Subject: Through-coolant pull stud for BT40 holders

Hello,

Our customers run machining centres with coolant through the spindle, and they need a 45° pull stud for their BT40 tool holders that passes the coolant and doesn't leak it onto the taper. We expect to sell 5,000 a year.

The form is MAS 403 P40T-I. From the holder's end face, the top of the pulling face is at 28 mm and the head's end at 35 mm. The head is 15 mm and the neck 10 mm, both 0/-0.1. The flange is 23 mm and the threaded end reaches 25 mm into the holder. The holder has a 17 H7 counterbore, 9 mm deep and chamfered to 18 mm at the mouth, then full M16 x 2 thread from 12 to 28 mm deep. The gripper's fingers come no nearer than 12 mm to the holder's face. The machine's coolant tube seals on the flat end of the head, between 6 and 9 mm diameter.

Drawbars pull with up to 12 kN. We want 30 kN held without permanent stretch, and 100,000 clampings before the stud is scrapped. Spindles turn at up to 12,000 rpm. Coolant comes at up to 70 bar; at 20 litres a minute the stud may cost us 10 bar at most.

Tool rooms fit studs with a 19 mm open-ended spanner at 50 Nm. More than that swells the holder's taper. The stud lives in water-mixed coolant and oil, and must keep six months in our stores without rust.

We are a tooling maker with some fifty variants in lots of a few hundred, so there is no money for tools that serve only this one. The smallest round-nosed insert we have for a shoulder corner has a 1 mm radius. Works cost should stay below €8.

Regards,
Product manager, tool holding

**Design reasoning**

**What is left to choose**

The standard fixes the head, the neck and the reach into the holder. What remains open is the steel and its hardness, the coolant passage, the seal, the way the flange is driven, and the corner where pilot meets flange.

The loads come in three kinds. The drawbar pulls 12 kN at every clamping and 30 kN once as proof. Tightening puts 50 Nm through the threaded end. Coolant at 70 bar tries to push the stud out of the holder: over the 17 mm counterbore that is 227 mm² x 7 MPa = 1.6 kN.

**How much neck the coolant may take**

I draw the neck at 9.95 mm, the middle of its tolerance. Every millimetre of bore comes out of it, so I compare three sizes.

With 4 mm, 20 litres a minute runs at 26.5 m/s, a dynamic pressure of 3.5 bar. Entry, exit and friction together cost about 1.8 times that, so 6.3 bar. With 3 mm the same sum gives about 20 bar, twice what is allowed. With 5 mm the flow is easy, but the neck suffers, as the hardening shows below. I take 4 mm, straight through all 60 mm. Drilled from both ends, that is 30 mm or 7.5 diameters each way, which a normal drill can do.

The neck then has 65 mm² of section: 184 MPa at 12 kN and 460 MPa at 30 kN.

**Hard face, tough neck**

The pulling face has to survive 100,000 grips from steel fingers, so it should be near 58 HRC. A through-hardening steel at that hardness would make the neck brittle right across; tempered back until it is tough, it would dent under the fingers. I choose case-hardening steel 16MnCr5, carburised 0.6 mm deep, with about 0.5 mm left after grinding.

The bore must not be carburised as well. The neck's wall is only 3 mm thick, and case from both sides would take over a third of it. Stop-off paint in the bore could fail where nobody can see it, and a neck that snaps lets go of a spinning tool. So the bore is drilled only after carburising, before the steel is quenched. Thread and relief, which lie open, are painted with stop-off. That leaves 50 mm² of tough core in the neck. If the case carried nothing, the core would see about 600 MPa at proof load, level with the yield I reckon on. With a 5 mm bore it would see about 690 MPa, and that rules the larger bore out. The thread stays soft too, because hard crests chip.

Both ends of the neck are rounded against fatigue: 3 mm into the flange and 1 mm under the head. The flange is 6 mm high, so its blend ends 9 mm from the holder's face, clear of the fingers at 12 mm.

The head has a 45° pulling cone, a short band and a 30° entry cone that slips between the open fingers. The entry cone leaves a flat end 10.3 mm across, and the bore's mouth is 4.9 mm, so the coolant tube's 6 to 9 mm ring lands wholly on flat steel. A 45° entry cone of the same height would leave only 7 mm and lose the seal.

**Keeping the flange seated**

At 50 Nm, with a torque factor of 0.2, the preload is 50 / (0.2 x 0.016) = 15.6 kN. Drawbar and coolant together pull 13.6 kN, so the flange stays down as long as the torque factor is below 0.23. The seat is a ring from 18.4 to 22.4 mm, 128 mm², and carries 122 MPa.

Behind the thread I turn a 13 mm relief with 1 mm radii, so the threading tool can run out. It is the thinnest loaded place of the threaded end, with 120 mm². Tightening gives 130 MPa of tension and at most 117 MPa of torsion there, about 240 MPa combined. The proof load lifts the flange and puts 250 MPa through it. The thread is 11.5 mm long, with 9.9 mm at full diameter. Its tip chamfer goes down to 12.8 mm, below the thread root, for an easy start.

For the spanner, a 19 mm hexagon would fit inside the flange, but it means six cuts. Two opposite flats take the same spanner, are milled in one set-up and keep the stud in balance. They are 4 mm high and open toward the head, so a slotted stud socket can slide over it too. An ordinary hexagon socket cannot: it is 21.9 mm across its corners, and the flange is 23 mm. The 2 mm of flange next to the holder stays a full ring, and the seat is whole.

**Where the seal goes**

A face seal under the flange is the obvious idea, but the seat is only 2 mm wide, and a groove for a 1.5 mm cord would use all of it. The seal goes into the pilot instead: a bought 14 x 1.5 O-ring in NBR, which stands oil and coolant. On a 14.6 mm groove floor it is stretched by 4%, and the 17 mm bore squeezes it by 18%. It fills about 70% of the 2 mm wide groove. The groove edges are broken by 0.1 mm so they don't cut the ring, and the counterbore's chamfer presses it in.

**The corner between pilot and seat**

The pilot centres the stud and the seat sets the pulling length, so both are ground, and the wheel needs somewhere to run out. A groove in the pilot alone would leave the inner edge of the seat unground. I sink a round groove at a slant into both faces: 0.8 mm under the pilot, 0.1 mm under the seat, running out onto the seat at 15°.

Its 1 mm radius is that of the smallest insert we have for such a corner. That makes it 1.9 mm wide along the pilot and leaves a rear land of only 1.1 mm behind the O-ring; the front land has 2 mm. I accept this, since a special insert would serve only this stud. A sharp wheel corner clears the groove by just 0.08 mm, so the wheel has to be kept dressed. The section under the groove is 173 mm², well above the relief.

**Making it**

Cold heading would need its own dies, paid for by 5,000 pieces a year, and could not form the waist between flange and head or the long bore. So the stud is turned from bar just over 23 mm.

The first chucking makes the threaded end, pilot and seat. For the second the stud is screwed into a threaded bush, and neck and head are turned. The flats are milled in the same kind of bush. After deburring, thread and relief are painted with stop-off, and the stud is carburised and cooled slowly, so that it can still be cut. The paint is washed off and the stud goes back to the lathe, where the bore and its mouths are cut: from the head with the thread in the bush, from the other end with the flange in a collet. Then it is heated again under nitrogen, which gives the bare bore no carbon, quenched and tempered.

Against rust I choose black oxide with oil. Zinc would risk hydrogen cracks in steel this hard, while black oxide is only about 1 µm thick and needs no allowance on the thread. Pilot, seat, neck and head are ground last, between 60° centres in the bore's mouths, with 0.1 to 0.15 mm of stock a side. Those faces end up bright and depend on the oil alone.

For assembly the stud is washed, the bore blown clear, and thread, pilot and pulling length gauged. A thin sleeve covers the thread while the greased O-ring slides over it and the front land into its groove. Then the stud is oiled and packed. The tool room degreases the thread and adds thread locker when fitting it.

**Check against the brief**

- MAS 403 sizes: met as drawn, with 28, 35 and 25 mm from the seat, flange 23, head 14.95 and neck 9.95 mm. Each lot is gauged.
- Holder: met. The 7.8 mm pilot fits the 9 mm counterbore, and all full turns lie in full thread.
- Finger room: met, 9 mm against 12.
- Coolant tube: met, flat from 4.9 to 10.3 mm.
- 30 kN without stretch: to be tested by proof-loading. I calculate 466 MPa at the smallest neck against a core yield of about 600, but there is no margin if the case carries nothing.
- 100,000 clampings: to be tested.
- 50 Nm with a 19 mm spanner: met, about 240 MPa in the relief against the core's yield of about 600. A hexagon socket doesn't fit. The preload depends on friction, so it is to be tested with thread locker on the threads.
- 12,000 rpm: the form is symmetrical; balance is to be tested.
- Coolant loss: 6.3 bar estimated against 10; to be tested.
- No leak at 70 bar: to be tested.
- Six months without rust: to be tested, above all on the ground faces.
- Tooling: met for inserts, with none below 1 mm radius in the corner, and no dies. The threaded bushes meet it only if other M16 studs share them.
- €8: not costed. Bar turning, stock inserts, two flats and grinding only the working faces serve it. The second trip to the lathe and the separate heating for hardening count against it.

The weak spots are the narrow rear land, the small wheel clearance and the stop-off on thread and relief. If the paint fails there, the crests can chip and the relief loses toughness, but unlike in a bore, a file finds the hard skin. Each lot is tried that way after hardening.

design.py (build123d, millimetres) builds the pieces and their assembly, and ends with product, the parts list, where each made piece names the folder of its shop programs. Its other words: bodies: what moves as one, the first standing still; order: each copy with the way it comes from, and how far; stands: false if it is held, hung or bolted down; mounted: what a wall, door or bench holds; part_of: the larger machine; yearly: how many are made in a year; spec: the ratings, loads, sizes and flows of such a product.

FILE: design.py
"""BT40 pull stud, 45 degrees, with a coolant bore and an O-ring on its pilot."""
from math import radians, tan

from build123d import *


# Thread: ISO metric M16 x 2, right-hand; the relief has the diameter and radii of DIN 76
THREAD_D, PITCH, THREAD_L = 16, 2, 11.5
SHANK_L = 25
TIP_CHAMFER = 1.6
RELIEF_D, RELIEF_R = 13, 1
RAMP_ANGLE = 30  # slope into the relief

# Pilot: MAS 403, 17 h7 in the holder's counterbore
PILOT_PLAY = 0.01  # to the middle of h7
PILOT_D, PILOT_L, LEAD_IN = 17 - PILOT_PLAY, 7.8, 0.6

# Grinding undercut: a round groove, sunk at a slant into both pilot and seat
UNDERCUT_R = 1
UNDERCUT_DEPTH, RECESS_DEPTH = 0.8, 0.1  # under the pilot; under the seat, as deep as DIN 509 F
RECESS_ANGLE = 15  # run-out onto the seat

# Seal: O-ring 14 x 1.5, squeezed by 18% in the counterbore
RING_BORE, CORD = 14, 1.5  # free size
GROOVE_Z, GROOVE_W, GROOVE_BREAK = -4.1, 2, 0.1
GROOVE_D, GROOVE_R = 14.6, 0.3  # floor and its corners

# Flange: MAS 403, seats on the holder's small end; flats for a 19 spanner
FLANGE_D, FLANGE_H = 23, 6
SEAT_CHAMFER, BACK_CHAMFER = 0.3, 1
ACROSS_FLATS, FLAT_H = 19, 4  # the second flat lies opposite the first

# Neck and head: MAS 403 P40T-I, for the spindle's gripper; heights from the seat
GRIPPER_PLAY = 0.05  # to the middle of 0/-0.1
NECK_D, HEAD_D = 10 - GRIPPER_PLAY, 15 - GRIPPER_PLAY
PULL_Z, BAND_Z, END_Z = 28, 31, 35
PULL_ANGLE, ENTRY_ANGLE = 45, 30
UNDERHEAD_R, HEAD_EDGE_R = 1, 0.5
NECK_R = 3  # blend into the flange

# Coolant bore from end to end, with a grinding centre in each mouth
BORE_D, CENTRE_D, CENTRE_ANGLE = 4, 4.9, 60  # the mouth in the head is the same

ROLL = 10

THREAD_Z = THREAD_L - SHANK_L
RELIEF_Z = THREAD_Z + (THREAD_D - RELIEF_D) / 2 / tan(radians(RAMP_ANGLE))
UNDERCUT_D = PILOT_D - 2 * UNDERCUT_DEPTH
UNDERCUT_Z = RECESS_DEPTH - UNDERCUT_R
NECK_Z = PULL_Z - (HEAD_D - NECK_D) / 2 / tan(radians(PULL_ANGLE))
END_D = HEAD_D - 2 * (END_Z - BAND_Z) * tan(radians(ENTRY_ANGLE))


def rim(part, d, z):
    """The circular edge of diameter d at height z."""
    circles = part.edges().filter_by(GeomType.CIRCLE)
    return circles.filter_by(lambda e: abs(2 * e.radius - d) + abs(e.arc_center.Z - z) < 1e-3)


def make_stud():
    """Axis along z, the flange's seat at z = 0, the head toward +z."""
    with BuildPart() as stud:
        # Thread, relief, pilot, flange, neck and head
        with BuildSketch(Plane.XZ):
            Polygon(
                (0, -SHANK_L), (THREAD_D / 2, -SHANK_L), (THREAD_D / 2, THREAD_Z),
                (RELIEF_D / 2, RELIEF_Z), (RELIEF_D / 2, -PILOT_L),
                (PILOT_D / 2, -PILOT_L), (PILOT_D / 2, 0),
                (FLANGE_D / 2, 0), (FLANGE_D / 2, FLANGE_H),
                (NECK_D / 2, FLANGE_H), (NECK_D / 2, NECK_Z),
                (HEAD_D / 2, PULL_Z), (HEAD_D / 2, BAND_Z), (END_D / 2, END_Z), (0, END_Z),
                align=None)
        revolve(axis=Axis.Z)

        # Grinding undercut between pilot and seat
        with BuildSketch(Plane.XZ):
            with Locations((UNDERCUT_D / 2 + UNDERCUT_R, UNDERCUT_Z)):
                with PolarLocations(UNDERCUT_R, 1, -RECESS_ANGLE):
                    SlotCenterToCenter(2 * UNDERCUT_R, 2 * UNDERCUT_R)
        revolve(axis=Axis.Z, mode=Mode.SUBTRACT)

        # Seal groove
        with BuildSketch(Plane.XY.offset(GROOVE_Z)):
            Circle(FLANGE_D / 2)
            Circle(GROOVE_D / 2, mode=Mode.SUBTRACT)
        extrude(amount=GROOVE_W / 2, both=True, mode=Mode.SUBTRACT)
        for side in (-1, 1):
            wall_z = GROOVE_Z + side * GROOVE_W / 2
            chamfer(rim(stud, PILOT_D, wall_z), GROOVE_BREAK)
            fillet(rim(stud, GROOVE_D, wall_z), GROOVE_R)

        # Radii at the loaded shoulders
        fillet(rim(stud, RELIEF_D, RELIEF_Z) + rim(stud, RELIEF_D, -PILOT_L), RELIEF_R)
        fillet(rim(stud, NECK_D, FLANGE_H), NECK_R)
        fillet(rim(stud, NECK_D, NECK_Z), UNDERHEAD_R)

        # Outer edges
        fillet(rim(stud, HEAD_D, PULL_Z) + rim(stud, HEAD_D, BAND_Z), HEAD_EDGE_R)
        chamfer(rim(stud, THREAD_D, -SHANK_L), TIP_CHAMFER)
        chamfer(rim(stud, PILOT_D, -PILOT_L), LEAD_IN)
        chamfer(rim(stud, FLANGE_D, 0), SEAT_CHAMFER)
        chamfer(rim(stud, FLANGE_D, FLANGE_H), BACK_CHAMFER)

        # Spanner flats, which leave the seat a full ring
        with BuildSketch(Plane.XY.offset(FLANGE_H)):
            Rectangle(FLANGE_D, FLANGE_D)
            Rectangle(ACROSS_FLATS, FLANGE_D, mode=Mode.SUBTRACT)
        extrude(amount=-FLAT_H, mode=Mode.SUBTRACT)

        # Coolant bore
        with Locations(Pos(0, 0, END_Z), Pos(0, 0, -SHANK_L) * Rot(180, 0, 0)):
            CounterSinkHole(BORE_D / 2, CENTRE_D / 2, counter_sink_angle=CENTRE_ANGLE)
    return stud.part


def make_o_ring():
    """As it sits, stretched onto the groove's floor."""
    with BuildPart() as ring:
        Torus((GROOVE_D + CORD) / 2, CORD / 2)  # the stretch thins the cord by 0.03
    return ring.part


def on_axis(z):
    return [z, 0, FLANGE_D / 2]


if __name__ == "__main__":
    lying = Location(on_axis(0), (ROLL, 90, 0))
    assembly = Compound(children=[
        lying * make_stud(),  # Stud-1
        lying * Location((0, 0, GROOVE_Z)) * make_o_ring(),  # O-ring-1
    ])

product = {
    "name": "BT40 45° pull stud with coolant bore",
    "yearly": 5000,
    "part_of": "BT40 tool holder",
    "stands": False,
    "mounted": ["Stud-1"],  # screwed into the holder with 50 Nm at most and thread locker
    "pieces": {
        # Black oxide; pilot, seat, neck, head and centres are ground bright afterwards
        "Stud": {"folder": "stud", "material": "case-hardening steel 16MnCr5", "finish": "blackened steel",
                 "threads": [{"male": True, "d": THREAD_D, "pitch": PITCH,
                              "from": [0, 0, -SHANK_L], "to": [0, 0, THREAD_Z]}]},
        "O-ring": {"bought": f"ORING {RING_BORE}x{CORD}", "material": "rubber NBR", "finish": "black rubber"},
    },
    "bodies": {"stud": ["Stud-1", "O-ring-1"]},
    "order": [{"put": ["Stud-1"]},
              # Stretched over a sleeve on the thread and over the first land
              {"put": ["O-ring-1"], "from": [-1, 0, 0], "travel": SHANK_L}],
    "spec": {
        "size": [SHANK_L + END_Z, FLANGE_D, FLANGE_D],
        "grams": 72,
        "mates": [["Stud-1", "BT40 pull stud"], ["Stud-1", f"M{THREAD_D}"]],
        # Proof load, 2.5 times a drawbar's 12 kN; it acts all round the pulling cone
        "loads": [{"on": "Stud-1", "newtons": 30000, "way": [1, 0, 0], "at": on_axis(PULL_Z)},
                  {"in": "Stud-1", "bar": 70}],
        "flows": [{"of": "coolant", "bar": 70, "in": on_axis(END_Z - 1), "out": on_axis(1 - SHANK_L),
                   "bore": BORE_D}],
    },
}
